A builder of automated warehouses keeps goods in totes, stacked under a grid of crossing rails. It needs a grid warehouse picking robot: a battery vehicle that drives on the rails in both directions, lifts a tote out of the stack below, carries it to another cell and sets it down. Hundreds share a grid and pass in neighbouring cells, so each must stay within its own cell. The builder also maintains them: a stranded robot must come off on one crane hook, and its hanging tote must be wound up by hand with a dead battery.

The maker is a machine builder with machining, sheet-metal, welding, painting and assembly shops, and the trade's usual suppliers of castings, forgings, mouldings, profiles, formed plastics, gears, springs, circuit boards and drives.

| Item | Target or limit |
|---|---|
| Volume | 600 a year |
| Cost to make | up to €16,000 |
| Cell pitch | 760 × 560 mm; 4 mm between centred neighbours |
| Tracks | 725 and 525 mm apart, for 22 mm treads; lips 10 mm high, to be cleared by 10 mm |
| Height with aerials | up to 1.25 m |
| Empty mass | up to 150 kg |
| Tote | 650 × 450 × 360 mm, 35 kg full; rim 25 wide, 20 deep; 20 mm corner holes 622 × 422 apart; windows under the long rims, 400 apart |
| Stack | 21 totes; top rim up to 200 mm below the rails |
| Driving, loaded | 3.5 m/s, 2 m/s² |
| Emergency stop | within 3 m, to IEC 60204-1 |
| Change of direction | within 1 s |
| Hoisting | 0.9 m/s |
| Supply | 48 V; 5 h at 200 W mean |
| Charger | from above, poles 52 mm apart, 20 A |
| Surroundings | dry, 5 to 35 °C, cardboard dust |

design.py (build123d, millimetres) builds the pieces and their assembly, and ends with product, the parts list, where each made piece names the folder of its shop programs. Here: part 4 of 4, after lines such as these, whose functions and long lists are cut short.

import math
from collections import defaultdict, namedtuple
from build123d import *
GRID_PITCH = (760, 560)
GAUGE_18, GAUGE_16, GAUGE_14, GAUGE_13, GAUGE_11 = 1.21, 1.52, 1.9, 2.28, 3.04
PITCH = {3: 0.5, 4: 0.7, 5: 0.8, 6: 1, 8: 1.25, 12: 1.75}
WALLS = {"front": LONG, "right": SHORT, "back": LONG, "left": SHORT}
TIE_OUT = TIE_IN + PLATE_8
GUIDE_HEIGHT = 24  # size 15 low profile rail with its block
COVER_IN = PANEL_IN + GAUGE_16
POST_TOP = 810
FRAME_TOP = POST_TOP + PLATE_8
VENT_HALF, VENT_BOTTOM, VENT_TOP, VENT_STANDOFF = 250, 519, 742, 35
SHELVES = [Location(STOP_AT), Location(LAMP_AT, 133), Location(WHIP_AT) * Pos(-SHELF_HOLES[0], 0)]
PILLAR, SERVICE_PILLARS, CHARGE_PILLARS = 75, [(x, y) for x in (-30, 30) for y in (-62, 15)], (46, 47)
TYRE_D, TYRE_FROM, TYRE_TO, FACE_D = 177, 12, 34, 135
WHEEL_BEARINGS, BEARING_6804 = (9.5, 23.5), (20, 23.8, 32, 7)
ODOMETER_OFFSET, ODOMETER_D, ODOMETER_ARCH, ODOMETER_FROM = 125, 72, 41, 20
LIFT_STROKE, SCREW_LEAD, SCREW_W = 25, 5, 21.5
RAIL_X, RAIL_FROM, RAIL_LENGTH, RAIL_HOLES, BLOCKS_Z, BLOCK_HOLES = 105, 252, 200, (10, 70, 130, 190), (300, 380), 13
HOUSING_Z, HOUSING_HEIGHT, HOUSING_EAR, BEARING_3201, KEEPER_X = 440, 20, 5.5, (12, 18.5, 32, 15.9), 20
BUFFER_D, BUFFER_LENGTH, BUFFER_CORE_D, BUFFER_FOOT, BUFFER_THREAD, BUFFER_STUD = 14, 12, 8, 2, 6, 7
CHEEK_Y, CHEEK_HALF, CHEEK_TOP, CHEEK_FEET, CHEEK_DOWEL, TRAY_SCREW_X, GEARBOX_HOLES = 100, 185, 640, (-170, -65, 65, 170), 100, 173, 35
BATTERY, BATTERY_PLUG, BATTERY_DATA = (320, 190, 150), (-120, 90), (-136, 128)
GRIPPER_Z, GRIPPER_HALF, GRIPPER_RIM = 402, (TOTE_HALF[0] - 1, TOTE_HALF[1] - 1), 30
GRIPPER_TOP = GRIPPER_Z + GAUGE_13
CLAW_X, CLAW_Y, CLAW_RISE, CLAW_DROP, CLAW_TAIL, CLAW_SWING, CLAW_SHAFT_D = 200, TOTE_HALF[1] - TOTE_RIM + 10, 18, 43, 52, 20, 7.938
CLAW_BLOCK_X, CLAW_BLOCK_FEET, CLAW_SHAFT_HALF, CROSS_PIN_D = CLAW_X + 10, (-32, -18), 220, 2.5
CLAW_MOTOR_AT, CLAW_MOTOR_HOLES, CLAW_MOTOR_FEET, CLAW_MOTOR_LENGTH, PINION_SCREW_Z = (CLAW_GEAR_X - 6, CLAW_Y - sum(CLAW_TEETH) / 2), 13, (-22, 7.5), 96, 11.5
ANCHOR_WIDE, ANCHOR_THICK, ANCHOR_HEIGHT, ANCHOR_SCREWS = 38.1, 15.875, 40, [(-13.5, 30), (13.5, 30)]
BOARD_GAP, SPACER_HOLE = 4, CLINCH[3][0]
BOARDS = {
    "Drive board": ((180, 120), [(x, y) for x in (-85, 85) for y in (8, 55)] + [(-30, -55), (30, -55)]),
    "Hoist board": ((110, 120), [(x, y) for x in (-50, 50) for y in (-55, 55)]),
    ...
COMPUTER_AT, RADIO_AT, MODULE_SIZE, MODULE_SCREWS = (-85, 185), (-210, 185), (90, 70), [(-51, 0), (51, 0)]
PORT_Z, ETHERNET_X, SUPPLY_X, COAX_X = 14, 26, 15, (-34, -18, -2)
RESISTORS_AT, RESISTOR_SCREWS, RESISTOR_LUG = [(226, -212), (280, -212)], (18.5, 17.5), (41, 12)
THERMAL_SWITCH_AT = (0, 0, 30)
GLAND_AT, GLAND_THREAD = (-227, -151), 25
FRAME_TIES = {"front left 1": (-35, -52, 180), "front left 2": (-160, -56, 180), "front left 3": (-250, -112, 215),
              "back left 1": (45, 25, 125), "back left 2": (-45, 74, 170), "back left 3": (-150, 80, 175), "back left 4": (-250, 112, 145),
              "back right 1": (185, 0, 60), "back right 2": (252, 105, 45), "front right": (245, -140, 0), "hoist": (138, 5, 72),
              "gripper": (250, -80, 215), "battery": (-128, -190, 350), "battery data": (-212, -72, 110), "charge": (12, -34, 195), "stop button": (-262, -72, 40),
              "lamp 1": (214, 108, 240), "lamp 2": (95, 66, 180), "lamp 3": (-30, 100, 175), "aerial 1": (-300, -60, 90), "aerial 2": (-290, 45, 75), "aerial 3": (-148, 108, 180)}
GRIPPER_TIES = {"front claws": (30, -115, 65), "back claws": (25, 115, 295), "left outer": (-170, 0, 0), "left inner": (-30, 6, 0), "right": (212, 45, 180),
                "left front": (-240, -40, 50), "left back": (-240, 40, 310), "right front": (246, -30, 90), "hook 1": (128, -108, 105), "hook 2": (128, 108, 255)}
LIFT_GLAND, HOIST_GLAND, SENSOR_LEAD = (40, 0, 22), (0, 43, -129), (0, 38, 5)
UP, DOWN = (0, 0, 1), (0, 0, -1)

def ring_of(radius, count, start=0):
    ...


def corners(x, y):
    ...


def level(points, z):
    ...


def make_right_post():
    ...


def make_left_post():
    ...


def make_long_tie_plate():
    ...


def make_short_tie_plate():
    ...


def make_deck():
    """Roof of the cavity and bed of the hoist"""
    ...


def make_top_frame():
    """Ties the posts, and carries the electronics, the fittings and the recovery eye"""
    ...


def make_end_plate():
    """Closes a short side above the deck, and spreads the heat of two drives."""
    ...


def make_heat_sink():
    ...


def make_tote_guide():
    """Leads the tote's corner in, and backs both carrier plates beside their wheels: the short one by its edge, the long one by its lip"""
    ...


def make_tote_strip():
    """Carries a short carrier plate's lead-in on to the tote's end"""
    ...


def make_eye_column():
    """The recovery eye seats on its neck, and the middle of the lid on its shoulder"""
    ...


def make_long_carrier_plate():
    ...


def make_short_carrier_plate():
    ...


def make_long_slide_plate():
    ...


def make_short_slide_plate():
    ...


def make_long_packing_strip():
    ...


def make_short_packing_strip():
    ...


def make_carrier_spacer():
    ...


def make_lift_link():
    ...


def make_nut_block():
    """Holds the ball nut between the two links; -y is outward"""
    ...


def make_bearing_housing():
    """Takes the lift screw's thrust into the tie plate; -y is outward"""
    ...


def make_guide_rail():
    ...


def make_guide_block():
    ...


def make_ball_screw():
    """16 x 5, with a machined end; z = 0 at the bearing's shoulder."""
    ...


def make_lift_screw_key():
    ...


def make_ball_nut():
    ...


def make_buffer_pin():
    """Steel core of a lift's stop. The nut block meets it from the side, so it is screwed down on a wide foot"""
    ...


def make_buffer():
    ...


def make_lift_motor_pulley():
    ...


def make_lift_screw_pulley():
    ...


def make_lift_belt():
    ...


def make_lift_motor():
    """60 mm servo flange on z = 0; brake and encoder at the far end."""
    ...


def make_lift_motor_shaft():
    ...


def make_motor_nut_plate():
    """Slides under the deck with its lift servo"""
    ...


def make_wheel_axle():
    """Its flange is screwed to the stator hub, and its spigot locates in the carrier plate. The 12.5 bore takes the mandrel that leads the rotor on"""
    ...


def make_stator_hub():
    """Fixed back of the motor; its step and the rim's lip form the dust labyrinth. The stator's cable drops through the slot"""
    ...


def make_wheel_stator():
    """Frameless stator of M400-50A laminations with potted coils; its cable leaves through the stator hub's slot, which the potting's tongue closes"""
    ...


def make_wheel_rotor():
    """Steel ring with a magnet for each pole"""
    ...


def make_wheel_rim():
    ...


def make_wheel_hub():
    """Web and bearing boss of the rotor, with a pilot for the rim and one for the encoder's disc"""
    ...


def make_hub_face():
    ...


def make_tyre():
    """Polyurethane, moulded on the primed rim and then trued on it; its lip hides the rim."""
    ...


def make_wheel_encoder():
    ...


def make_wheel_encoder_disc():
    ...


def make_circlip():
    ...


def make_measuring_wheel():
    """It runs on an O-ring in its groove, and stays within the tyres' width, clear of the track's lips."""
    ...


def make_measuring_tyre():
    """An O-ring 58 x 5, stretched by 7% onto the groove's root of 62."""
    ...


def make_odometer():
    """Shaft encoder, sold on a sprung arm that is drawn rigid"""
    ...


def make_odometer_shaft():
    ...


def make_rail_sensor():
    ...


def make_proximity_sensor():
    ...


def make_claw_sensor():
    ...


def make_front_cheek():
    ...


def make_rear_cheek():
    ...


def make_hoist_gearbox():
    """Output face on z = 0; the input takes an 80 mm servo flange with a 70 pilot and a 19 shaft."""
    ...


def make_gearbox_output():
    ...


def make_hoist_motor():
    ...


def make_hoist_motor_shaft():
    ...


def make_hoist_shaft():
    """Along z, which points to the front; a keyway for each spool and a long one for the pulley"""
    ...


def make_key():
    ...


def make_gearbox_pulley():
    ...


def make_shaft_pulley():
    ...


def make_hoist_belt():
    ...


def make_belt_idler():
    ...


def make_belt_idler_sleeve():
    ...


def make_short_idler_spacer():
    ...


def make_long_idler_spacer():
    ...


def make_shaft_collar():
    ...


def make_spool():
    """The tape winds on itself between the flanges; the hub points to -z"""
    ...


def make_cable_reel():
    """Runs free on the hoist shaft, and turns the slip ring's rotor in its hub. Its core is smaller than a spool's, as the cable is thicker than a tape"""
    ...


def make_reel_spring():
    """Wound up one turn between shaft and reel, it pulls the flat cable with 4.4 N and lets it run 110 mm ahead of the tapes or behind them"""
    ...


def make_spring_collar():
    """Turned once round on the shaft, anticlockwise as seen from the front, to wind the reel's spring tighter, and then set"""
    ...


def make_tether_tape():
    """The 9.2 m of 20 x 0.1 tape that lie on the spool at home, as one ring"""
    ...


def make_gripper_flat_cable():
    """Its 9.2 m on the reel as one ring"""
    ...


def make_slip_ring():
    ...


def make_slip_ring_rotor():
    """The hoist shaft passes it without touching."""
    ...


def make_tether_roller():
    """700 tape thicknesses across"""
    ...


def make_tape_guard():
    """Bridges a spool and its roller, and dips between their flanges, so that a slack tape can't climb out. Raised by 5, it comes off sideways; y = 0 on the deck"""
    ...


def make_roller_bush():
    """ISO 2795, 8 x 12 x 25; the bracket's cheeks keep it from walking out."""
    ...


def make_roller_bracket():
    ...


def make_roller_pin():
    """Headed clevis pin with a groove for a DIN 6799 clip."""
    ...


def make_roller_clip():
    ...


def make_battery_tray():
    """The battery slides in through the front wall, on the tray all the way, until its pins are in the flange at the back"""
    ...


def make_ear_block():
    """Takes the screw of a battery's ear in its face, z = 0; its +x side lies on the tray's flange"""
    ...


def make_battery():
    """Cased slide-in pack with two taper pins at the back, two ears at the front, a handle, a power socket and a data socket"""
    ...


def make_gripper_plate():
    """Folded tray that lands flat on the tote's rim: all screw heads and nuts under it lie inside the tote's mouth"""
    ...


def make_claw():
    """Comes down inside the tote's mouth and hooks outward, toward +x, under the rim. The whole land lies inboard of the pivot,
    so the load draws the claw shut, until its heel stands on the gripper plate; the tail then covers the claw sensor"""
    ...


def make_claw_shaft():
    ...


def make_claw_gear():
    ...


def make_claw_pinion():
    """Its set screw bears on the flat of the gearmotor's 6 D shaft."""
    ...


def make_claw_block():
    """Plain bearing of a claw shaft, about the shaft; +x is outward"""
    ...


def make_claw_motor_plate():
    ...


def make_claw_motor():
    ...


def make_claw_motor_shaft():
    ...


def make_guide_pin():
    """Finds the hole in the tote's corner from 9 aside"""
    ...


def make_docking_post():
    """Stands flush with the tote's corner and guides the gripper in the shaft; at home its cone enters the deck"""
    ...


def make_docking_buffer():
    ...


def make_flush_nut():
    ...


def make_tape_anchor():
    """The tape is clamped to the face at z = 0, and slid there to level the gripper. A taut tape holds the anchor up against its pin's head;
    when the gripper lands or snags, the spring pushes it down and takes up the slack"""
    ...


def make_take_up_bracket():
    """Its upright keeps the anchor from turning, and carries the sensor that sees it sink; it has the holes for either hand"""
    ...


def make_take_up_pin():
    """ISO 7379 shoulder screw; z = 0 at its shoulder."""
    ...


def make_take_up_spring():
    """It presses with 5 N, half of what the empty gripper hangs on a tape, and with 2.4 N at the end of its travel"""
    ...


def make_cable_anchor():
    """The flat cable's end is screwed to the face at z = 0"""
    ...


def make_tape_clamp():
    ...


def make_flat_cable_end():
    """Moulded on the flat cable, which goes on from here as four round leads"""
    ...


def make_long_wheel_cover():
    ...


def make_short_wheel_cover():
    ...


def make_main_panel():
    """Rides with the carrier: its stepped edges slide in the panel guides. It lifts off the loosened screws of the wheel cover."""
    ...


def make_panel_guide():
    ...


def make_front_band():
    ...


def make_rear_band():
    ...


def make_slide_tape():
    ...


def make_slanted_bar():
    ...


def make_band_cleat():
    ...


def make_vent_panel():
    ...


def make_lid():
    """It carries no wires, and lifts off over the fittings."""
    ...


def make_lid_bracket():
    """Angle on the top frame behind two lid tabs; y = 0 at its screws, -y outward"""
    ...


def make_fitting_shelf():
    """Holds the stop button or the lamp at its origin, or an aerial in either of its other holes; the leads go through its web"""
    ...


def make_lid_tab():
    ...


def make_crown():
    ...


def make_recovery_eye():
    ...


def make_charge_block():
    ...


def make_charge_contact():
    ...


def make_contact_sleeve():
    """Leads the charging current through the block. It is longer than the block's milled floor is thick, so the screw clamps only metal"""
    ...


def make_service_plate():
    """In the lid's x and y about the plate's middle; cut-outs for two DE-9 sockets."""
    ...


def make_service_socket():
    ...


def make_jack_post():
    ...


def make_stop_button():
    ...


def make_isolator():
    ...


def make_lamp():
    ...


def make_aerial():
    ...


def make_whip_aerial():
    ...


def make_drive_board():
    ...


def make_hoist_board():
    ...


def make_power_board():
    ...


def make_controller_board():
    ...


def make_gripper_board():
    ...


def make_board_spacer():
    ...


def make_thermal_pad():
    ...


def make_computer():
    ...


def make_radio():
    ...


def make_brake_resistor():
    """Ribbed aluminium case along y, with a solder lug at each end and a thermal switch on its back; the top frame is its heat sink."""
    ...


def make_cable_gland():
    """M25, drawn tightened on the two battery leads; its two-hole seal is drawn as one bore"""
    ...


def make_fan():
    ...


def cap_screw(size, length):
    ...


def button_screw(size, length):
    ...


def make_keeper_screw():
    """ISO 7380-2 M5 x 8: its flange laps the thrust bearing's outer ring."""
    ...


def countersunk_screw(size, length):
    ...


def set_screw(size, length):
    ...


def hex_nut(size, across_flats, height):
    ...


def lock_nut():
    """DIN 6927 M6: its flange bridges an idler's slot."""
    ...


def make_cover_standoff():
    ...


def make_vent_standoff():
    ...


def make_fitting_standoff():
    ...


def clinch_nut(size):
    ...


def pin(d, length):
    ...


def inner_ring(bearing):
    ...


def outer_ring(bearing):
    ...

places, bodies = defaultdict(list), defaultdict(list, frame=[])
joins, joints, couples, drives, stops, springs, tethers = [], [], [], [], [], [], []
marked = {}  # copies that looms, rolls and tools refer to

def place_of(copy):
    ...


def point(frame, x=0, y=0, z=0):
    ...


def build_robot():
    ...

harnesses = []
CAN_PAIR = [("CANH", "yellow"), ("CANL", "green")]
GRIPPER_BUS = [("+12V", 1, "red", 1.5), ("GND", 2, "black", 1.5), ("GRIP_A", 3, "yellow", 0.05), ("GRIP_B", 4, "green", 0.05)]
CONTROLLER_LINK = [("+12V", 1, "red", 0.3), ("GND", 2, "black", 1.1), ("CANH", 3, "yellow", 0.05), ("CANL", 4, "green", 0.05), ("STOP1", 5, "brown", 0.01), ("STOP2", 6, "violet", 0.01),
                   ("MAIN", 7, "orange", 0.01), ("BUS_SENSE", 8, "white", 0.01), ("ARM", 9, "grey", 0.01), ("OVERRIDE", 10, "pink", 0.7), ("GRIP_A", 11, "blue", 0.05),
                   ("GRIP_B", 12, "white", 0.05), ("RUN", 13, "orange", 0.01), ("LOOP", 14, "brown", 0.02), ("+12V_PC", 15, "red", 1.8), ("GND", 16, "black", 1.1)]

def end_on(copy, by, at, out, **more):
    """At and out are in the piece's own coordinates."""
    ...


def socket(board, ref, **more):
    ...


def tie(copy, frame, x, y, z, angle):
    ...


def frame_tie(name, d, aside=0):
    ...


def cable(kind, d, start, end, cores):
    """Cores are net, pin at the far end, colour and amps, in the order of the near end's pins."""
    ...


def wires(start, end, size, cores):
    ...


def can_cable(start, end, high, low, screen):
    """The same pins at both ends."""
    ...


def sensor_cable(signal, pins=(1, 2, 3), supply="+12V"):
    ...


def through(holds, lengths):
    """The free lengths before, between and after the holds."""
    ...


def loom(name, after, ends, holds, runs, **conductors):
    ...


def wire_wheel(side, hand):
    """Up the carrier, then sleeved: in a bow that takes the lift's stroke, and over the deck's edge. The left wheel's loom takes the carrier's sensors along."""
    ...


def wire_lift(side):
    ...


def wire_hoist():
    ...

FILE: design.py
def wire_gripper():
    def gripper_tie(name, d):
        x, y, angle = GRIPPER_TIES[name]
        return tie(marked["gripper"], Pos(Z=GRIPPER_TOP), x, y, d / 2 + 0.2, angle)

    last = marked["Gripper board"]
    ends = {"tail": end_on(marked["cable end"], "lead", (0, ANCHOR_HEIGHT - 12, 9), UP), "board": socket("Gripper board", "J1")}
    loom("flat cable's tail", last, ends, {}, [{"via": ["tail", 82, [140, -12, GRIPPER_TOP + 31], "board"], "cover": "twisted"}], wires=wires("tail", "board", "AWG26", GRIPPER_BUS))
    for n, hand, name in ((1, -1, "front claws"), (2, 1, "back claws")):
        cores = [(f"MOTOR_A{n}", 1, "red", 0.6), (f"MOTOR_B{n}", 2, "white", 0.6), ("+3V3", 3, "blue", 0.01), ("GND", 4, "black", 0.01), (f"COUNT_A{n}", 5, "green", 0.01), (f"COUNT_B{n}", 6, "yellow", 0.01)]
        ends = {"motor": end_on(marked[name], "lead", (0, 0, -CLAW_MOTOR_LENGTH), DOWN), "board": socket("Gripper board", f"J{n + 1}")}
        loom(name, last, ends, {"plate": gripper_tie(name, 3.8)}, [["motor", 120 if hand < 0 else 95, "plate", 125, [62, hand * 45, GRIPPER_TOP + 36], "board"]], wires=wires("motor", "board", "AWG26", cores))

    def sensor(*name):
        return end_on(marked[name], "lead", SENSOR_LEAD, (0, 1, 0))

    for n, hand in ((1, -1), (2, 1)):
        ends = {"sensor": sensor("hook", hand), "board": socket("Gripper board", f"J{n + 5}")}
        run = ["sensor", 75, "plate", 115, [114, hand * 46, GRIPPER_TOP + 38], "board"]
        loom(f"hook sensor {n}", last, ends, {"plate": gripper_tie(f"hook {n}", 3.5)}, [run], cables=[sensor_cable(f"HOOKED{n}")])

    # One loom at each end takes the landing sensor and two slack sensors.
    left = [["landing", 110, "left outer"], ["front", 115, "left front", 88, "left outer"],
            ["back", 115, "left back", 88, "left outer", 142, "left inner", 120, [30, 6, GRIPPER_TOP + 44], "board"]]
    right = [["landing", 85, "right"], ["front", 125, "right front", 94, "right"], ["back", 135, "right", 130, [148, 20, GRIPPER_TOP + 44], "board"]]
    for n, hand, end, runs in ((1, -1, "left", left), (2, 1, "right", right)):
        ends = {"landing": sensor("landing", hand), "front": sensor("slack", hand, -1), "back": sensor("slack", hand, 1)}
        cables = [sensor_cable(f"{signal}{n}", range(3 * k + 1, 3 * k + 4)) | {"from": name} for k, (name, signal) in enumerate(zip(ends, ("LANDED", "FRONT_SLACK", "BACK_SLACK")))]
        holds = {place: gripper_tie(place, 3.5 if place.endswith(("front", "back")) else 7.4) for place in GRIPPER_TIES if place.startswith(end)}
        loom(f"{end} gripper sensors", last, ends | {"board": socket("Gripper board", f"J{n + 3}")}, holds, runs, cables=cables)


def wire_drive_supplies():
    outlets = {"front left": ("J3", ("left", "drive", 1), (85, 127, 112, 120)), "back left": ("J4", ("left", "drive", -1), (115, 107, 106, 108, 120)),
               "hoist": ("J5", "Hoist board", (89, 86)), "back right": ("J6", ("right", "drive", 1), (90, 127, 122)), "front right": ("J7", ("right", "drive", -1), (46, 120))}
    for name, (ref, board, lengths) in outlets.items():
        row, contacts, signals = (7, 4, [("HOIST_ENABLE>ENABLE", "orange", 0.01), ("OVERRIDE", "white", 0.7)]) if name == "hoist" else (4, 2, [("ENABLE", "orange", 0.01)])
        leads = [(f"+48V_{ref}>+48V", k + 1, "AWG16 red", 7.5) for k in range(contacts)] + [("GND", row + k + 1, "AWG16 black", 7.5) for k in range(contacts)]
        leads += [(net, pin, f"AWG22 {colour}", amps) for pin, (net, colour, amps) in enumerate(signals, contacts + 1)]
        holds = {place: frame_tie(place, 11 if name == "hoist" else 9.5) for place in FRAME_TIES if place.startswith(name)}
        run = {"via": ["power", *through(holds, lengths), "drive"], "cover": "braid"}
        loom(f"{name} supply", "@electronics", {"power": socket("Power board", ref), "drive": socket(board, "J9")}, holds, [run],
             wires=[[net, f"power.{pin}", f"drive.{pin}", size, amps] for net, pin, size, amps in leads], cables=[can_cable("power", "drive", row, 2 * row, 2 * row - 1)])
    for side in ("right", "left"):
        ends = {"fan": end_on(marked[side, "fan"], "lead", (-30, 15, 11), (-1, 0, 0)), "board": socket((side, "drive", 1), "J4")}
        run = ["fan", 55, point(place_of(marked[side, "fan"]), -52, 30, 26), "board"]
        loom(f"{side} fan", marked[side, "fan"], ends, {}, [run], wires=wires("fan", "board", "AWG26", [("+12V", 1, "red", 0.15), ("GND", 2, "black", 0.15)]))


def wire_electronics():
    front, forward, bus = -MODULE_SIZE[1] / 2 - 2, (0, -1, 0), [(net, pin, colour, 0.05) for pin, (net, colour) in enumerate(CAN_PAIR, 3)]
    ends = {"power": socket("Power board", "J8"), "board": socket("Controller board", "J1")}
    loom("controller link", marked["Radio"], ends, {}, [{"via": ["power", 175, [-16, -92, 850], [-70, -8, 850], "board"], "cover": "twisted"}], wires=wires("power", "board", "AWG22", CONTROLLER_LINK))

    ends = {"computer": end_on(marked["Computer"], "Micro-Fit 2x2", (SUPPLY_X, front, PORT_Z), forward), "board": socket("Controller board", "J8")}
    feed = [("+12V_PC", 1, "red", 1.8), ("GND", 2, "black", 1.8), *bus]
    loom("computer", marked["Radio"], ends, {}, [{"via": ["computer", 120, [-105, 70, 850], "board"], "cover": "twisted"}], wires=wires("computer", "board", "AWG22", feed))

    ends = {"computer": end_on(marked["Computer"], "RJ45", (-ETHERNET_X, front, PORT_Z), forward), "radio": end_on(marked["Radio"], "RJ45", (ETHERNET_X, front, PORT_Z), forward)}
    loom("ethernet", marked["Radio"], ends, {}, [["computer", 120, [-148, 90, 835], "radio"]], cables=[{"kind": "Cat6", "d": 4, "from": "computer", "to": "radio", "amps": 0.5}])

    ends = {"battery": end_on(marked["battery"], "M12 5", (BATTERY_DATA[0], -BATTERY[1] / 2 - 4, BATTERY_DATA[1]), forward, after=marked["battery screws"]), "board": socket("Controller board", "J6")}
    data = [("CANH", 1, "brown", 0.05), ("CANL", 2, "black", 0.05), ("GND", 3, "blue", 0.01), ("LOOP", 4, "white", 0.02), ("READY", 5, "grey", 0.02)]
    x, y, angle = FRAME_TIES["battery data"]
    run = ["battery", 175, [-165, -172, 780], "frame", 150, [-234, -14, 825], [-216, -8, 850], "board"]
    loom("battery data", "@electronics", ends, {"frame": tie(marked["top frame"], Pos(Z=POST_TOP), x, y, -2.3, angle)}, [run], cables=[cable("5x0.14 twisted cable", 4.2, "battery", "board", data)])


def wire_power():
    def stud(ref, out):
        return {"board": marked["Power board"], "ref": ref, "by": "ring M5", "out": out}

    def isolator(side, z, way):
        return end_on(marked["Isolator"], "ring M6", (0, 7 * side, z), (way, 0, 0), row=[0, side, 0])

    last, gland = marked["fittings"], place_of(marked["gland"])
    plug = end_on(marked["battery"], "SB50", (BATTERY_PLUG[0], -BATTERY[1] / 2 - 6, BATTERY_PLUG[1]), (0, -1, 0), row=[1, 0, 0], fitted_in_place=True, after=marked["battery screws"])
    holds = {"gland": {"by": marked["gland"], "at": point(gland, z=18), "along": list(UP)}, "frame": frame_tie("battery", 6.5), "fork": {"at": point(gland, z=-22), "along": list(UP)}}
    runs = [["battery", 155, "gland", 40, "fork", 57, "line"], ["fork", 115, "frame", 57, "minus"]]
    loom("battery", last, {"battery": plug, "line": isolator(-1, -30, -1), "minus": stud("J10", [-1, 0, 0])}, holds, runs,
         wires=[["PACK", "battery.1", "line.1", "10 mm2 silicone red", 40], ["GND", "battery.2", "minus.1", "10 mm2 silicone black", 40]])
    loom("isolator", last, {"load": isolator(-1, -48, 1), "plus": stud("J1", [-1, 0, 0])}, {}, [["load", 115, "plus"]], wires=[["VBAT", "load.1", "plus.1", "10 mm2 silicone red", 40]])
    loom("charge pole", last, {"pole": isolator(1, -30, 1), "plus": stud("J13", [-1, 0, 0])}, {}, [["pole", 120, "plus"]], wires=[["CHARGE_OUT", "pole.1", "plus.1", "10 mm2 silicone red", 20]])
    ends = {"contact": end_on(marked["Isolator"], "solder", (0, 7, -54), (0, 1, 0), row=[1, 0, 0], pitch=5), "board": socket("Power board", "J15")}
    leads = wires("contact", "board", "AWG22", [("COOL2", 1, "white", 0.02), ("LOOP", 2, "brown", 0.02)])
    loom("isolator's contact", last, ends, {}, [{"via": ["contact", 155, [-120, -116, 850], "board"], "cover": "twisted"}], wires=leads)

    ends = {name: end_on(screw, "ring M6", (0, 0, 0), (-1, 0, 0), row=list(DOWN), after=screw) for name, screw in zip(("minus pad", "plus pad"), marked["charge screws"])}
    ends |= {"minus": stud("J12", [0, 1, 0]), "plus": stud("J2", [0, 1, 0])}
    holds = {"pads": {"at": [95, -10, 878], "along": [-1, 0, 0]}, "frame": frame_tie("charge", 9.7)}
    runs = [["minus pad", 59, "pads"], ["plus pad", 69, "pads", 115, "frame", 90, "plus"], ["frame", 105, "minus"]]
    loom("charge", last, ends, holds, runs, wires=[["GND", "minus pad.1", "minus.1", "4 mm2 silicone black", 20], ["VCHARGE", "plus pad.1", "plus.1", "4 mm2 silicone red", 20]])

    reach, axis = RESISTOR_LUG
    ends = {f"{lug} {n}": end_on(copy, "solder", (0, side * reach, axis + 2.5), UP) for n, copy in enumerate(marked["resistors"], 1) for lug, side in (("dump", -1), ("bus", 1))}
    leads = [[net, f"board.{pin}", f"{lug} {n}.1", f"2.5 mm2 silicone {colour}", 12] for n in (1, 2) for net, pin, lug, colour in ((f"DUMP{n}", n, "dump", "blue"), (f"FEED{n}", n + 2, "bus", "red"))]
    runs = [["board", length, lug] for lug, length in zip(ends, (105, 85, 160, 150))]
    loom("brake resistors", last, ends | {"board": socket("Power board", "J11")}, {}, runs, wires=leads)

    ends = {f"switch {n}": end_on(copy, "solder", THERMAL_SWITCH_AT, UP, row=[0, 1, 0], pitch=6) for n, copy in enumerate(marked["resistors"], 1)}
    contacts = (("+12V", "switch 1.1"), ("COOL1", "switch 1.2"), ("COOL1", "switch 2.1"), ("COOL2", "switch 2.2"))
    leads = [[net, f"board.{pin}", lug, "AWG22 silicone white", 0.02] for pin, (net, lug) in enumerate(contacts, 1)]
    loom("thermal switches", last, ends | {"board": socket("Power board", "J14")}, {}, [["board", length, switch] for switch, length in zip(ends, (80, 145))], wires=leads)


def wire_fittings():
    last, front, rear, _ = marked["fittings"], *(Pos(Z=FRAME_TOP + 30) * place for place in SHELVES)

    contacts = [("READY", 1, "red", 0.01), ("STOP1", 2, "brown", 0.01), ("READY", 3, "red", 0.01), ("STOP2", 4, "violet", 0.01)]
    ends = {"button": end_on(marked["Stop button", 1], "solder", (0, 7, -26), (0, 1, 0), row=[1, 0, 0], pitch=3), "board": socket("Controller board", "J2")}
    run = ["button", 150, point(front, 3, 22, 14), "frame", 115, [-200, -40, 850], "board"]
    loom("stop button", last, ends, {"frame": frame_tie("stop button", 3.8)}, [run], wires=wires("button", "board", "AWG22", contacts))

    ends = {"lamp": end_on(marked["Lamp", 2], "lead", (0, 0, -14), DOWN), "board": socket("Controller board", "J3")}
    colours = [("+12V_OUT", 1, "brown", 0.2), ("LAMP_GREEN", 2, "black", 0.2), ("LAMP_AMBER", 3, "blue", 0.2)]
    holds = {place: frame_tie(place, 3.5, 2) for place in FRAME_TIES if place.startswith("lamp")}
    run = ["lamp", 135, *through(holds, (point(rear, 6, 22), 135, 135, 115)), [-82, 60, 856], "board"]
    loom("lamp", last, ends, holds, [run], cables=[cable("3x0.14 cable", 3.5, "lamp", "board", colours)])

    # The service bus has the DE-9 pins of CiA 303-1. 12 V from outside on the other socket opens the hoist's brake, for a crank on a front spool.
    service = {"service bus": ("J4", [("CANH", 7, "yellow", 0.05), ("CANL", 2, "green", 0.05), ("GND", 3, "black", 0.01)], [140, [-205, -55, 856]]),
               "brake override": ("J5", [("OVERRIDE", 1, "white", 0.7), ("GND", 3, "black", 0.7)], [160, [-115, -85, 855]])}
    for copy, (name, (ref, cores, slack)) in zip(marked["sockets"], service.items()):
        cups = {str(pin): point(place_of(copy), 2.77 * (pin - (3 if pin < 6 else 7.5)), -1.42 if pin < 6 else 1.42, -9) for _, pin, _, _ in cores}
        ends = {"socket": end_on(copy, "solder", (0, 0, -9), DOWN, pins=cups), "board": socket("Controller board", ref)}
        leads = [[net, f"socket.{pin}", f"board.{k}", f"AWG24 {colour}", amps] for k, (net, pin, colour, amps) in enumerate(cores, 1)]
        loom(name, last, ends, {}, [{"via": ["socket", *slack, "board"], "cover": "twisted"}], wires=leads)

    aerials = {"front aerial": (marked["Aerial", 1], point(front, 28, 22), ["aerial 1", "aerial 2"], [-250, 105, 838], (170, 110, 110)),
               "whip aerial": (marked["Whip aerial", 3], [-212, 188, 852], [], [-235, 105, 856], (165,)),
               "rear aerial": (marked["Aerial", 2], point(rear, 30, 22), ["lamp 1", "lamp 2", "lamp 3", "aerial 3"], [-214, 100, 838], (145, 135, 135, 125, 115))}
    for x, (name, (copy, dip, ties, slack, lengths)) in zip(COAX_X, aerials.items()):
        ends = {"aerial": end_on(copy, "SMA", (0, 0, -12), DOWN), "radio": end_on(marked["Radio"], "SMA", (x, -MODULE_SIZE[1] / 2 - 2, PORT_Z), (0, -1, 0), keyed="by coloured sleeves")}
        holds = {place: frame_tie(place, 1.8, -2) for place in ties}
        run = ["aerial", lengths[0], *through(holds, (dip, *lengths[1:])), slack, "radio"]
        loom(name, last, ends, holds, [run], cables=[{"kind": "coax", "d": 1.8, "from": "aerial", "to": "radio", "amps": 0.1}])


def wire_robot():
    for side in WALLS:
        wire_wheel(side, -1)
        wire_wheel(side, 1)
        wire_lift(side)
    wire_hoist()
    wire_gripper()
    wire_drive_supplies()
    wire_electronics()
    wire_power()
    wire_fittings()
    return harnesses


# Parts list

ALLOY, SHEET, PROFILE = "aluminium 6061-T6", "aluminium 5052-H32", "aluminium 6063-T6"
WHITE = "#dcdbdf"
MADE = {
    (PROFILE, "anodised aluminium"): ["Right post", "Left post"],
    (PROFILE, "aluminium"): ["Roller bracket", "Takeup bracket"],
    (PROFILE, "black paint"): ["Heat sink"],
    (ALLOY, "aluminium"): ["Long tie plate", "Short tie plate", "Deck", "Top frame", "Eye column", "Long slide plate", "Short slide plate", "Long packing strip", "Short packing strip",
                           "Carrier spacer", "Nut block", "Bearing housing", "Stator hub", "Wheel rim", "Wheel hub", "Measuring wheel", "Front cheek", "Rear cheek", "Spool",
                           "Claw motor plate", "Cable anchor", "Spring collar", "Ear block"],
    (ALLOY, "anodised aluminium"): ["Tape anchor"],
    (ALLOY, "#5b5555 paint"): ["Long carrier plate", "Short carrier plate"],
    (ALLOY, "black paint"): ["Slanted bar", "Service plate"],
    (SHEET, "aluminium"): ["End plate", "Battery tray", "Gripper plate", "Lid bracket", "Fitting shelf"],
    (SHEET, f"{WHITE} paint"): ["Main panel", "Vent panel"],
    ("stainless steel 304", "stainless steel"): ["Front band", "Rear band", "Hub face", "Lift link", "Motor nut plate", "Claw", "Claw shaft", "Tape clamp", "Lid tab", "Band cleat"],
    ("steel C45", "steel"): ["Wheel axle", "Hoist shaft"],
    ("brass C360", "brass"): ["Claw gear", "Claw pinion", "Contact sleeve"],
    ("spring steel", "steel"): ["Reel spring", "Takeup spring"],
    ("copper", "silver"): ["Charge contact"],
    ("acetal (POM)", "white plastic"): ["Tether roller", "Claw block", "Guide pin", "Docking post", "Cable reel"],
    ("acetal (POM)", "#c4c4c6 plastic"): ["Panel guide"],
    ("acetal (POM)", "#1c221e plastic"): ["Charge block"],
    ("HDPE", "white plastic"): ["Tote guide", "Tote strip", "Tape guard"],
    ("TPU", "#77623c rubber"): ["Tyre"],
    ("ABS", f"{WHITE} plastic"): ["Long wheel cover", "Short wheel cover"],
    ("ABS", "#a2a5a4 plastic"): ["Lid"],
    ("ABS", "#26242a plastic"): ["Crown"],
}


def female(size, points, depth, way=DOWN, pitch=None):
    return [{"male": False, "d": size, "pitch": pitch or PITCH[size], "from": list(p), "to": list(Vector(p) + Vector(way) * depth)} for p in points]


def male(size, start, end, pitch=None):
    return [{"male": True, "d": size, "pitch": pitch or PITCH[size], "from": [0, 0, start], "to": [0, 0, end]}]


def bought(name, material, finish, grams, threads=None, **more):
    return {"bought": name, "material": material, "finish": finish, "grams": grams, **({"threads": threads} if threads else {}), **more}


def parts_list():
    outward = (1, 0, 0)
    wheel_motor = "frameless outer-rotor brushless motor 121 x 20, 48 V, 8 N m, 27 slots, 30 poles of N42SH, with thermistor and hybrid cable"
    wheel_encoder = "inductive ring encoder 80 x 50, 4096 counts, on the stator's terminals"
    lift_servo = "servo motor 48 V 200 W 0.64 N m 3000 rpm, 60 flange, keyed shaft, with 12 V 1.3 N m brake and absolute encoder"
    hoist_servo = "servo motor 48 V 750 W 2.4 N m 3000 rpm with 12 V 4 N m brake, absolute encoder and planetary gearbox 10:1, size 80, long shaft"
    claw_motor = "DC planetary gear motor 32 mm, 12 V 7 W, 264:1, 1.2 N m, 23 rpm, 6 mm D shaft, with encoder and suppression capacitors"
    ball_screw, guide = "ball screw 16 x 5 with flange nut, machined end with keyway", "profile rail guide size 15, low, rail 200 with two blocks"
    thrust, odometer = "double-row angular contact ball bearing 3201-2RS", "shaft encoder 1000 lines, 12 V, on a sprung arm that droops by 5 at most"
    slip_ring, idler = "through-bore slip ring 22 x 54, 4 ways, 5 A", "smooth belt idler 32 x 18 on ball bearings, bore 6"
    stop_pin = "stop pin 14 x 12, class 10.9, with bonded polyurethane buffer 90 Shore A, M6 stud with nylon locking patch"
    pieces = {name: {"folder": name.lower().replace(" ", "_"), "material": material, "finish": finish} for (material, finish), names in MADE.items() for name in names}
    pieces["Blue panel guide"] = {**pieces["Panel guide"], "finish": "#27427a plastic"}
    pieces |= {name: {"folder": name.lower().replace(" ", "_"), "material": "FR4", "finish": "green plastic"} for name in BOARDS}
    standards = {"Cap": "ISO4762", "Button": "ISO7380", "Countersunk": "ISO10642", "Set": "ISO4026"}
    pieces |= {name: {"bought": f"{standards[name.split()[0]]} {name.split()[2]} with nylon locking patch"} for name in places if " screw M" in name}
    return pieces | {
        "Bearing 6804 outer ring": {"bought": "BEARING 6804"},
        "Bearing 6804 inner ring": {"bought": "BEARING 6804"},
        "Bearing nut": {"bought": "ISO4035 M12x1 with nylon locking patch"},
        "Lock nut M6": bought("all-metal flange lock nut DIN 6927 M6", "steel", "zinc steel", 4, female(6, [(0, 0, 7.3)], 7.3)),
        "Nut M6": {"bought": "ISO4032 M6"},
        "Aerial nut": {"bought": "ISO4035 M10x0.75"},
        "Clinch nut M4": {"bought": "CLINCH M4", "material": "stainless steel 420", "finish": "stainless steel"},  # the hardened kind for stainless sheet
        "Clinch nut M5": {"bought": "CLINCH M5"},
        "Dowel": {"bought": "ISO2338 5x14"},
        "Roller clip": {"bought": "DIN6799 6"},
        "Measuring tyre": bought("O-ring 58 x 5 NBR 70, drawn stretched", "rubber NBR", "black rubber", 5),
        "Keeper screw": bought("flanged button screw M5 x 8 with nylon locking patch", "steel", "zinc steel", 2.5, male(5, 0, -8)),
        "Takeup pin": bought("shoulder screw ISO 7379 8 x 60, M6, with nylon locking patch", "steel", "blackened steel", 31, male(6, 0, -11)),
        "Cross pin": bought("spring pin ISO 8752 2.5 x 16", "spring steel", "blackened steel", 0.4),
        "Circlip": bought("retaining ring DIN 471 20 x 1.2", "spring steel", "blackened steel", 1.3, flexible=True),
        "Roller pin": bought("clevis pin 8 x 35 with groove", "steel", "zinc steel", 15),
        "Roller bush": bought("oiled sintered bronze bush 8 x 12 x 25", "bronze", "bronze", 10),
        "Flush nut": bought("flush self-clinching nut M3", "stainless steel", "stainless steel", 0.2, female(3, [(0, 0, GAUGE_13)], GAUGE_13)),
        "Docking buffer": bought("rubber buffer ring 18 x 26 x 10, drawn stretched", "rubber", "black rubber", 3),
        "Cable gland": bought("cable gland M25 x 1.5 with a seal for two 6.5 wires", "PA6", "grey plastic", 16, male(GLAND_THREAD, 0, -15, 1.5)),
        "Gland nut": bought("gland lock nut M25 x 1.5", "PA6", "grey plastic", 3, female(GLAND_THREAD, [(0, 0, 6)], 6, pitch=1.5)),
        "Jack post": bought("D-sub jack post 4-40 UNC with M3 stud", "brass", "nickel", 1, male(3, 0, -5)),
        "Fitting standoff": bought("hexagon standoff M4 x 75, male and female", "steel", "zinc steel", 31, male(4, 0, -8) + female(4, [(0, 0, PILLAR)], 15)),
        "Panel nut": bought("panel nut M22 x 1.5", "PA6", "black plastic", 3, female(22, [(0, 0, 6)], 6, pitch=1.5)),
        "Cover standoff": bought("hexagon standoff M3 x 35, male and female", "steel", "zinc steel", 7, male(3, 0, -6) + female(3, [(0, 0, COVER_IN - TIE_OUT)], 15)),
        "Vent standoff": bought("hexagon standoff M4 x 35, male and female", "steel", "zinc steel", 15, male(4, 0, -6) + female(4, [(0, 0, VENT_STANDOFF)], 15)),
        "Board spacer": bought("knurled press-in standoff M3 x 4", "steel", "zinc steel", 0.7, female(3, [(0, 0, BOARD_GAP)], BOARD_GAP + 2)),
        "Thermal pad": bought("thermal gap pad 44 x 22 x 5, 6 W/mK, drawn squeezed to 4", "silicone", "grey rubber", 15),
        "Brake resistor": bought("aluminium-housed braking resistor 1.8 ohm, rated 100 W, with a thermal switch that opens at 90 C", "aluminium", "anodised aluminium", 120),
        "Slide tape": bought("self-adhesive slide tape 30 x 0.8", "PET", "#d0d0d2 plastic", 15),
        "Buffer pin": bought(stop_pin, "steel", "blackened steel", 7, male(BUFFER_THREAD, 0, -BUFFER_STUD)),
        "Buffer": bought(stop_pin, "TPU", "black rubber", 1.2),
        "Wheel stator": bought(wheel_motor, "steel", "copper", 950),
        "Wheel rotor": bought(wheel_motor, "steel", "steel", 260),
        "Wheel encoder": bought(wheel_encoder, "FR4", "green plastic", 11),
        "Wheel encoder disc": bought(wheel_encoder, "FR4", "black plastic", 7),
        "Odometer": bought(odometer, "aluminium", "black plastic", 70),
        "Odometer shaft": bought(odometer, "steel", "steel", 6),
        "Rail sensor": bought("laser sensor with background suppression, 12 V", "ABS", "black plastic", 20),
        "Proximity sensor": bought("photoelectric proximity sensor, flat, 12 V", "ABS", "black plastic", 20),
        "Claw sensor": bought("inductive proximity sensor, flat, 12 V, 2 mm on stainless steel", "PBT", "black plastic", 20),
        "Guide rail": bought(guide, "steel", "steel", 250),
        "Guide block": bought(guide, "steel", "steel", 150, female(4, level(corners(BLOCK_HOLES, BLOCK_HOLES), GUIDE_HEIGHT), 7)),
        "Ball screw": bought(ball_screw, "steel", "steel", 165, male(12, 15, 23, 1)),
        "Ball nut": bought(ball_screw, "steel", "steel", 200),
        "Thrust bearing outer ring": bought(thrust, "steel", "steel", 38),
        "Thrust bearing inner ring": bought(thrust, "steel", "steel", 17),
        "Lift motor": bought(lift_servo, "aluminium", "black paint", 1300),
        "Lift motor shaft": bought(lift_servo, "steel", "steel", 50),
        "Lift motor pulley": bought("toothed pulley HTD 15-5M-09, bore 11 with keyway", "aluminium", "aluminium", 16, female(4, [(5.5, 0, 11)], 5, outward)),
        "Lift screw pulley": bought("toothed pulley HTD 20-5M-09, bore 10 with keyway", "aluminium", "aluminium", 28, female(4, [(5, 0, 11)], 5.5, outward)),
        "Lift screw key": bought("parallel key DIN 6885 A 3 x 3 x 16", "steel", "steel", 1),
        "Lift belt": bought("toothed belt HTD 200-5M-09", "rubber", "black rubber", 7),
        "Hoist gearbox": bought(hoist_servo, "steel", "steel", 2100, female(6, level(ring_of(GEARBOX_HOLES, 4, 45), 0), 15) + female(5, level(ring_of(45, 4, 45), -85), 14, UP)),
        "Gearbox output": bought(hoist_servo, "steel", "steel", 280),
        "Hoist motor": bought(hoist_servo, "aluminium", "black paint", 3100),
        "Hoist motor shaft": bought(hoist_servo, "steel", "steel", 200),
        "Gearbox pulley": bought("toothed pulley HTD 32-5M-15, bore 20 with keyway", "aluminium", "aluminium", 78, female(4, [(12.8, 0, 0)], 10, outward)),
        "Shaft pulley": bought("toothed pulley HTD 48-5M-15, bore 20 with keyway", "aluminium", "aluminium", 200, female(4, [(12.8, 0, 0)], 23, outward)),
        "Hoist belt": bought("toothed belt HTD 520-5M-15, high-power grade with glass cord, for a working pull of 535 N", "rubber", "black rubber", 29),
        "Belt idler": bought(idler, "aluminium", "aluminium", 40),
        "Belt idler sleeve": bought(idler, "steel", "steel", 12),
        "Short idler spacer": bought("spacer sleeve 6.4 x 14 x 10", "steel", "zinc steel", 10),
        "Long idler spacer": bought("spacer sleeve 6.4 x 14 x 30", "steel", "zinc steel", 29),
        "Key": bought("parallel key DIN 6885 A 6 x 6 x 16", "steel", "steel", 4),
        "Shaft collar": bought("shaft collar 20 x 32 x 10 with bearing shoulder", "steel", "zinc steel", 35, female(4, [(10, 0, 5.5)], 6, outward)),
        "Tether tape": bought("stainless spring steel tape 20 x 0.1 with rounded edges, 9.4 m", "stainless steel", "stainless steel", 148),
        "Gripper flat cable": bought("flat flexible cable 20 x 0.15, 4 ways, 9.4 m", "copper", "#c9852c plastic", 122),
        "Flat cable end": bought("moulded end connector of the flat cable, with four leads", "PA6", "black plastic", 6),
        "Slip ring": bought(slip_ring, "aluminium", "black paint", 130),
        "Slip ring rotor": bought(slip_ring, "aluminium", "aluminium", 40),
        "Claw motor": bought(claw_motor, "steel", "steel", 260, female(3, level(ring_of(CLAW_MOTOR_HOLES, 4), 0), 6)),
        "Claw motor shaft": bought(claw_motor, "steel", "steel", 8),
        "Battery": bought("lithium-ion battery 48 V 25 Ah with BMS, thermistors, 60 A fuse and a ready contact", "aluminium", "dark grey paint", 16000),
        "Computer": bought("fanless embedded computer 12 V 15 W, CAN, and Ethernet with power for the radio", "aluminium", "black paint", 380),
        "Radio": bought("5 GHz radio modem 6 W, powered over Ethernet", "aluminium", "aluminium", 280),
        "Fan": bought("axial fan 60 x 15, 12 V 1.5 W", "PBT", "black plastic", 40),
        "Stop button": bought("emergency stop button 22 mm, two NC contacts, 3 A", "PA6", "#a3202c plastic", 40, male(22, 0, -12, 1.5)),
        "Isolator": bought("two-circuit battery isolator switch 60 V 100 A with auxiliary contact", "PA6", "black plastic", 190, male(22, 0, -20, 1.5)),
        "Lamp": bought("LED dome lamp 60 mm, green and amber, 12 V 2 W", "PC", "#35e865 plastic", 90, male(22, 0, -14, 1.5)),
        "Aerial": bought("5 GHz rod antenna with bulkhead SMA", "ABS", "black plastic", 35, male(10, 0, -12, 0.75)),
        "Whip aerial": bought("whip antenna with bulkhead SMA", "ABS", "black plastic", 25, male(10, 0, -12, 0.75)),
        "Service socket": bought("D-sub DE-9 panel socket", "steel", "nickel", 7),
        "Recovery eye": bought("lifting eye M12, 340 kg", "steel", "zinc steel", 190, male(12, 0, -21)),
    }


def copies(piece, shape):
    return [at * shape for at in places[piece]]


if __name__ == "__main__":
    order = build_robot()
    assembly = Compound(children=[
        *copies("Right post", make_right_post()),  # Right post
        *copies("Left post", make_left_post()),  # Left post
        *copies("Ball screw", make_ball_screw()),  # Ball screw
        *copies("Ball nut", make_ball_nut()),  # Ball nut
        *copies("Nut block", make_nut_block()),  # Nut block
        *copies("Bearing housing", make_bearing_housing()),  # Bearing housing
        *copies("Thrust bearing outer ring", outer_ring(BEARING_3201)),  # Thrust bearing outer ring
        *copies("Thrust bearing inner ring", inner_ring(BEARING_3201)),  # Thrust bearing inner ring
        *copies("Keeper screw", make_keeper_screw()),  # Keeper screw
        *copies("Bearing nut", hex_nut(12, 18, 6)),  # Bearing nut
        *copies("Lift screw key", make_lift_screw_key()),  # Lift screw key
        *copies("Lift screw pulley", make_lift_screw_pulley()),  # Lift screw pulley
        *copies("Long tie plate", make_long_tie_plate()),  # Long tie plate
        *copies("Guide rail", make_guide_rail()),  # Guide rail
        *copies("Guide block", make_guide_block()),  # Guide block
        *copies("Buffer pin", make_buffer_pin()),  # Buffer pin
        *copies("Buffer", make_buffer()),  # Buffer
        *copies("Lift link", make_lift_link()),  # Lift link
        *copies("Tote guide", make_tote_guide()),  # Tote guide
        *copies("Short tie plate", make_short_tie_plate()),  # Short tie plate
        *copies("Deck", make_deck()),  # Deck
        *copies("Hoist gearbox", make_hoist_gearbox()),  # Hoist gearbox
        *copies("Gearbox output", make_gearbox_output()),  # Gearbox output
        *copies("Hoist motor", make_hoist_motor()),  # Hoist motor
        *copies("Hoist motor shaft", make_hoist_motor_shaft()),  # Hoist motor shaft
        *copies("Front cheek", make_front_cheek()),  # Front cheek
        *copies("Rear cheek", make_rear_cheek()),  # Rear cheek
        *copies("Dowel", pin(5, 14)),  # Dowel
        *copies("Bearing 6804 outer ring", outer_ring(BEARING_6804)),  # Bearing 6804 outer ring
        *copies("Bearing 6804 inner ring", inner_ring(BEARING_6804)),  # Bearing 6804 inner ring
        *copies("Slip ring", make_slip_ring()),  # Slip ring
        *copies("Slip ring rotor", make_slip_ring_rotor()),  # Slip ring rotor
        *copies("Spool", make_spool()),  # Spool
        *copies("Cable reel", make_cable_reel()),  # Cable reel
        *copies("Reel spring", make_reel_spring()),  # Reel spring
        *copies("Spring collar", make_spring_collar()),  # Spring collar
        *copies("Gripper flat cable", make_gripper_flat_cable()),  # Gripper flat cable
        *copies("Hoist shaft", make_hoist_shaft()),  # Hoist shaft
        *copies("Shaft collar", make_shaft_collar()),  # Shaft collar
        *copies("Gearbox pulley", make_gearbox_pulley()),  # Gearbox pulley
        *copies("Key", make_key()),  # Key
        *copies("Shaft pulley", make_shaft_pulley()),  # Shaft pulley
        *copies("Hoist belt", make_hoist_belt()),  # Hoist belt
        *copies("Short idler spacer", make_short_idler_spacer()),  # Short idler spacer
        *copies("Belt idler sleeve", make_belt_idler_sleeve()),  # Belt idler sleeve
        *copies("Belt idler", make_belt_idler()),  # Belt idler
        *copies("Lock nut M6", lock_nut()),  # Lock nut M6
        *copies("Tether tape", make_tether_tape()),  # Tether tape
        *copies("Roller bracket", make_roller_bracket()),  # Roller bracket
        *copies("Tether roller", make_tether_roller()),  # Tether roller
        *copies("Roller bush", make_roller_bush()),  # Roller bush
        *copies("Roller pin", make_roller_pin()),  # Roller pin
        *copies("Roller clip", make_roller_clip()),  # Roller clip
        *copies("Tape guard", make_tape_guard()),  # Tape guard
        *copies("Long idler spacer", make_long_idler_spacer()),  # Long idler spacer
        *copies("Proximity sensor", make_proximity_sensor()),  # Proximity sensor
        *copies("Lift motor", make_lift_motor()),  # Lift motor
        *copies("Lift motor shaft", make_lift_motor_shaft()),  # Lift motor shaft
        *copies("Lift motor pulley", make_lift_motor_pulley()),  # Lift motor pulley
        *copies("Motor nut plate", make_motor_nut_plate()),  # Motor nut plate
        *copies("Lift belt", make_lift_belt()),  # Lift belt
        *copies("Long carrier plate", make_long_carrier_plate()),  # Long carrier plate
        *copies("Wheel rim", make_wheel_rim()),  # Wheel rim
        *copies("Tyre", make_tyre()),  # Tyre
        *copies("Wheel rotor", make_wheel_rotor()),  # Wheel rotor
        *copies("Wheel hub", make_wheel_hub()),  # Wheel hub
        *copies("Wheel encoder disc", make_wheel_encoder_disc()),  # Wheel encoder disc
        *copies("Stator hub", make_stator_hub()),  # Stator hub
        *copies("Wheel axle", make_wheel_axle()),  # Wheel axle
        *copies("Wheel stator", make_wheel_stator()),  # Wheel stator
        *copies("Wheel encoder", make_wheel_encoder()),  # Wheel encoder
        *copies("Circlip", make_circlip()),  # Circlip
        *copies("Hub face", make_hub_face()),  # Hub face
        *copies("Odometer", make_odometer()),  # Odometer
        *copies("Odometer shaft", make_odometer_shaft()),  # Odometer shaft
        *copies("Measuring wheel", make_measuring_wheel()),  # Measuring wheel
        *copies("Measuring tyre", make_measuring_tyre()),  # Measuring tyre
        *copies("Rail sensor", make_rail_sensor()),  # Rail sensor
        *copies("Cover standoff", make_cover_standoff()),  # Cover standoff
        *copies("Carrier spacer", make_carrier_spacer()),  # Carrier spacer
        *copies("Long slide plate", make_long_slide_plate()),  # Long slide plate
        *copies("Short carrier plate", make_short_carrier_plate()),  # Short carrier plate
        *copies("Tote strip", make_tote_strip()),  # Tote strip
        *copies("Short slide plate", make_short_slide_plate()),  # Short slide plate
        *copies("Gripper plate", make_gripper_plate()),  # Gripper plate
        *copies("Flush nut", make_flush_nut()),  # Flush nut
        *copies("Claw sensor", make_claw_sensor()),  # Claw sensor
        *copies("Claw shaft", make_claw_shaft()),  # Claw shaft
        *copies("Claw gear", make_claw_gear()),  # Claw gear
        *copies("Cross pin", pin(CROSS_PIN_D, 16)),  # Cross pin
        *copies("Claw", make_claw()),  # Claw
        *copies("Claw block", make_claw_block()),  # Claw block
        *copies("Claw motor", make_claw_motor()),  # Claw motor
        *copies("Claw motor shaft", make_claw_motor_shaft()),  # Claw motor shaft
        *copies("Claw motor plate", make_claw_motor_plate()),  # Claw motor plate
        *copies("Claw pinion", make_claw_pinion()),  # Claw pinion

        *copies("Docking post", make_docking_post()),  # Docking post
        *copies("Docking buffer", make_docking_buffer()),  # Docking buffer
        *copies("Guide pin", make_guide_pin()),  # Guide pin
        *copies("Tape anchor", make_tape_anchor()),  # Tape anchor
        *copies("Tape clamp", make_tape_clamp()),  # Tape clamp
        *copies("Takeup bracket", make_take_up_bracket()),  # Takeup bracket
        *copies("Takeup pin", make_take_up_pin()),  # Takeup pin
        *copies("Takeup spring", make_take_up_spring()),  # Takeup spring
        *copies("Nut M6", hex_nut(6, 10, 5.2)),  # Nut M6
        *copies("Cable anchor", make_cable_anchor()),  # Cable anchor
        *copies("Flat cable end", make_flat_cable_end()),  # Flat cable end
        *copies("Board spacer", make_board_spacer()),  # Board spacer
        *copies("Gripper board", make_gripper_board()),  # Gripper board
        *copies("Battery tray", make_battery_tray()),  # Battery tray
        *copies("Ear block", make_ear_block()),  # Ear block
        *copies("Battery", make_battery()),  # Battery
        *copies("End plate", make_end_plate()),  # End plate
        *copies("Heat sink", make_heat_sink()),  # Heat sink
        *copies("Vent standoff", make_vent_standoff()),  # Vent standoff
        *copies("Thermal pad", make_thermal_pad()),  # Thermal pad
        *copies("Drive board", make_drive_board()),  # Drive board
        *copies("Fan", make_fan()),  # Fan
        *copies("Top frame", make_top_frame()),  # Top frame
        *copies("Eye column", make_eye_column()),  # Eye column
        *copies("Lid bracket", make_lid_bracket()),  # Lid bracket
        *copies("Clinch nut M5", clinch_nut(5)),  # Clinch nut M5
        *copies("Power board", make_power_board()),  # Power board
        *copies("Controller board", make_controller_board()),  # Controller board
        *copies("Hoist board", make_hoist_board()),  # Hoist board
        *copies("Computer", make_computer()),  # Computer
        *copies("Radio", make_radio()),  # Radio
        *copies("Long packing strip", make_long_packing_strip()),  # Long packing strip
        *copies("Front band", make_front_band()),  # Front band
        *copies("Slide tape", make_slide_tape()),  # Slide tape
        *copies("Clinch nut M4", clinch_nut(4)),  # Clinch nut M4
        *copies("Slanted bar", make_slanted_bar()),  # Slanted bar
        *copies("Band cleat", make_band_cleat()),  # Band cleat
        *copies("Main panel", make_main_panel()),  # Main panel
        *copies("Panel guide", make_panel_guide()),  # Panel guide
        *copies("Blue panel guide", make_panel_guide()),  # Blue panel guide
        *copies("Long wheel cover", make_long_wheel_cover()),  # Long wheel cover
        *copies("Short packing strip", make_short_packing_strip()),  # Short packing strip
        *copies("Short wheel cover", make_short_wheel_cover()),  # Short wheel cover
        *copies("Vent panel", make_vent_panel()),  # Vent panel
        *copies("Rear band", make_rear_band()),  # Rear band
        *copies("Lid", make_lid()),  # Lid
        *copies("Crown", make_crown()),  # Crown
        *copies("Brake resistor", make_brake_resistor()),  # Brake resistor
        *copies("Cable gland", make_cable_gland()),  # Cable gland
        *copies("Gland nut", hex_nut(GLAND_THREAD, 32, 6)),  # Gland nut
        *copies("Fitting shelf", make_fitting_shelf()),  # Fitting shelf
        *copies("Fitting standoff", make_fitting_standoff()),  # Fitting standoff
        *copies("Service plate", make_service_plate()),  # Service plate
        *copies("Stop button", make_stop_button()),  # Stop button
        *copies("Isolator", make_isolator()),  # Isolator
        *copies("Lamp", make_lamp()),  # Lamp
        *copies("Whip aerial", make_whip_aerial()),  # Whip aerial
        *copies("Aerial", make_aerial()),  # Aerial
        *copies("Panel nut", hex_nut(22, 27, 6)),  # Panel nut
        *copies("Aerial nut", hex_nut(10, 16, 5)),  # Aerial nut
        *copies("Service socket", make_service_socket()),  # Service socket
        *copies("Jack post", make_jack_post()),  # Jack post
        *copies("Charge block", make_charge_block()),  # Charge block
        *copies("Charge contact", make_charge_contact()),  # Charge contact
        *copies("Contact sleeve", make_contact_sleeve()),  # Contact sleeve
        *copies("Lid tab", make_lid_tab()),  # Lid tab
        *copies("Recovery eye", make_recovery_eye()),  # Recovery eye
        *copies("Button screw M3x6", button_screw(3, 6)),  # Button screw M3x6
        *copies("Button screw M3x8", button_screw(3, 8)),  # Button screw M3x8
        *copies("Button screw M3x10", button_screw(3, 10)),  # Button screw M3x10
        *copies("Button screw M4x8", button_screw(4, 8)),  # Button screw M4x8
        *copies("Button screw M4x12", button_screw(4, 12)),  # Button screw M4x12
        *copies("Button screw M5x10", button_screw(5, 10)),  # Button screw M5x10
        *copies("Button screw M5x12", button_screw(5, 12)),  # Button screw M5x12
        *copies("Button screw M6x12", button_screw(6, 12)),  # Button screw M6x12
        *copies("Button screw M6x16", button_screw(6, 16)),  # Button screw M6x16
        *copies("Button screw M6x20", button_screw(6, 20)),  # Button screw M6x20
        *copies("Button screw M6x35", button_screw(6, 35)),  # Button screw M6x35
        *copies("Button screw M6x40", button_screw(6, 40)),  # Button screw M6x40
        *copies("Cap screw M3x12", cap_screw(3, 12)),  # Cap screw M3x12
        *copies("Cap screw M3x16", cap_screw(3, 16)),  # Cap screw M3x16
        *copies("Cap screw M4x12", cap_screw(4, 12)),  # Cap screw M4x12
        *copies("Cap screw M4x16", cap_screw(4, 16)),  # Cap screw M4x16
        *copies("Cap screw M4x20", cap_screw(4, 20)),  # Cap screw M4x20
        *copies("Cap screw M5x20", cap_screw(5, 20)),  # Cap screw M5x20
        *copies("Cap screw M6x25", cap_screw(6, 25)),  # Cap screw M6x25
        *copies("Cap screw M6x50", cap_screw(6, 50)),  # Cap screw M6x50
        *copies("Cap screw M6x70", cap_screw(6, 70)),  # Cap screw M6x70
        *copies("Cap screw M8x20", cap_screw(8, 20)),  # Cap screw M8x20
        *copies("Cap screw M12x25", cap_screw(12, 25)),  # Cap screw M12x25
        *copies("Countersunk screw M3x8", countersunk_screw(3, 8)),  # Countersunk screw M3x8
        *copies("Countersunk screw M3x10", countersunk_screw(3, 10)),  # Countersunk screw M3x10
        *copies("Countersunk screw M3x16", countersunk_screw(3, 16)),  # Countersunk screw M3x16
        *copies("Countersunk screw M4x8", countersunk_screw(4, 8)),  # Countersunk screw M4x8
        *copies("Countersunk screw M4x10", countersunk_screw(4, 10)),  # Countersunk screw M4x10
        *copies("Countersunk screw M5x16", countersunk_screw(5, 16)),  # Countersunk screw M5x16
        *copies("Countersunk screw M5x20", countersunk_screw(5, 20)),  # Countersunk screw M5x20
        *copies("Countersunk screw M6x12", countersunk_screw(6, 12)),  # Countersunk screw M6x12
        *copies("Countersunk screw M6x16", countersunk_screw(6, 16)),  # Countersunk screw M6x16
        *copies("Countersunk screw M6x25", countersunk_screw(6, 25)),  # Countersunk screw M6x25
        *copies("Set screw M4x5", set_screw(4, 5)),  # Set screw M4x5
        *copies("Set screw M4x6", set_screw(4, 6)),  # Set screw M4x6
        *copies("Set screw M4x8", set_screw(4, 8)),  # Set screw M4x8
        *copies("Set screw M6x30", set_screw(6, 30)),  # Set screw M6x30
    ])

    wheels = {"wall left wheel": TYRE_D, "wall right wheel": TYRE_D, "measuring wheel": ODOMETER_D}
    rolling = [f"{side} {wheel}" for side in ("front", "back") for wheel in wheels]
    product = {
        "name": "Grid warehouse picking robot",
        "yearly": 600,
        "pieces": parts_list(),
        "bodies": bodies,
        "joins": joins,
        "joints": sorted(joints, key=lambda joint: joint["on"] != "frame"),
        "stops": stops,
        "couples": couples,
        "springs": springs,
        "drives": drives,
        "rolls": {"along": [1, 0, 0], "wheels": [[wheel, marked[wheel, "tyre"]] for wheel in rolling]},
        "digs": [copy for body in bodies if body == "gripper" or "claws" in body or "take-up" in body for copy in bodies[body]],
        "tools": [{"on": marked["gripper"], "at": [0, 0, GRIPPER_Z], "payload_kg": 35}],
        # Supply rails
        #   48 V, 40 A, 70 A for seconds: battery with its 60 A fuse > isolator > two DC contactors > a 15 A fuse for each of the four drive boards, 30 A for the hoist board
        #   charging, 20 A: contacts in the lid > 25 A fuse > ideal diode > the isolator's second pole > battery
        #   12 V, 1 A, fused 2 A, from the power board: controller, contactors, stop loop and enable lines; lamp and home sensor behind a further 0.75 A fuse
        #   12 V, 1.8 A, fused 3 A, from a converter of its own on the power board: computer and radio (over Ethernet)
        #   12 V, fused 1.5 A, from the power board behind the contactors, only with the hoist's enable: slip ring > flat cable > gripper board
        #   12 V, fused 2 A, on each drive board and the hoist board, only with its enable: gate drivers, encoders, brake, odometer, rail sensor and fan
        #   3.3 V from a step-down converter on each board that has a microcontroller
        # Drivers and inputs
        #   wheel motors with encoder and thermistor, odometers, rail sensors: the drive board at their corner, by the eight wheel looms
        #   lift motors with brake and encoder: the drive board at the wall's right corner, by the four lift cables; fans: its J4
        #   hoist motor with brake and encoder: hoist board J1; its brake also from the override socket, controller J5; home sensor: controller J7
        #   claw motors with encoders, landing sensors, slack sensors, claw sensors: gripper board J2 to J7. A slack tape stops the hoist
        #   brake resistors, 2 x 1.8 ohm, each fused 15 A: power board J11; its chopper holds the bus under 58 V, and takes up to 3.7 kW
        #   stop loop: the resistors' thermal switches > the isolator's auxiliary contact > the battery's ready contact > the two contacts of the stop button > two timers.
        #     When it opens, the drives brake (IEC 60204-1, category 1): 170 kg from 3.5 m/s in 1.4 s and 2.45 m, with 9.4 N m a wheel. Whatever the processors do,
        #     the timers cut the hoist's gate drivers and brake coil after 0.3 s, and after 1.9 s those of all drives, and both contactors; the chopper then stays on
        #   at the start the drives' converters stay off while 12 ohms precharge the bus, to 99% in 0.6 s; only then the second contactor closes and the drives get their enable
        "cables": tethers,
        "harnesses": wire_robot(),
        "order": order,
        "show": [
            {"move": {"left lift": LIFT_STROKE, "right lift": LIFT_STROKE}, "seconds": 0.5},
            {"move": {"roll": GRID_PITCH[0]}, "seconds": 1.3},
            {"move": {"left lift": 0, "right lift": 0}, "seconds": 0.5},
            {"move": {"hoist": 330, "front claws": CLAW_SWING, "back claws": CLAW_SWING}, "seconds": 1},
            {"move": {"front claws": 0, "back claws": 0}, "seconds": 0.4},
            {"move": {"hoist": 0}, "seconds": 1},
            {"move": {"front lift": LIFT_STROKE, "back lift": LIFT_STROKE}, "seconds": 0.5},
            {"move": {f"{side} {wheel}": way * math.degrees(2 * GRID_PITCH[1] / d) for side, way in (("right", -1), ("left", 1)) for wheel, d in wheels.items()}, "seconds": 0.9},
            {"move": {"front lift": 0, "back lift": 0}, "seconds": 0.4},
        ],
        "spec": {"grams": 125000, "volts": 48, "watts": 200, "run_hours": 5},
    }
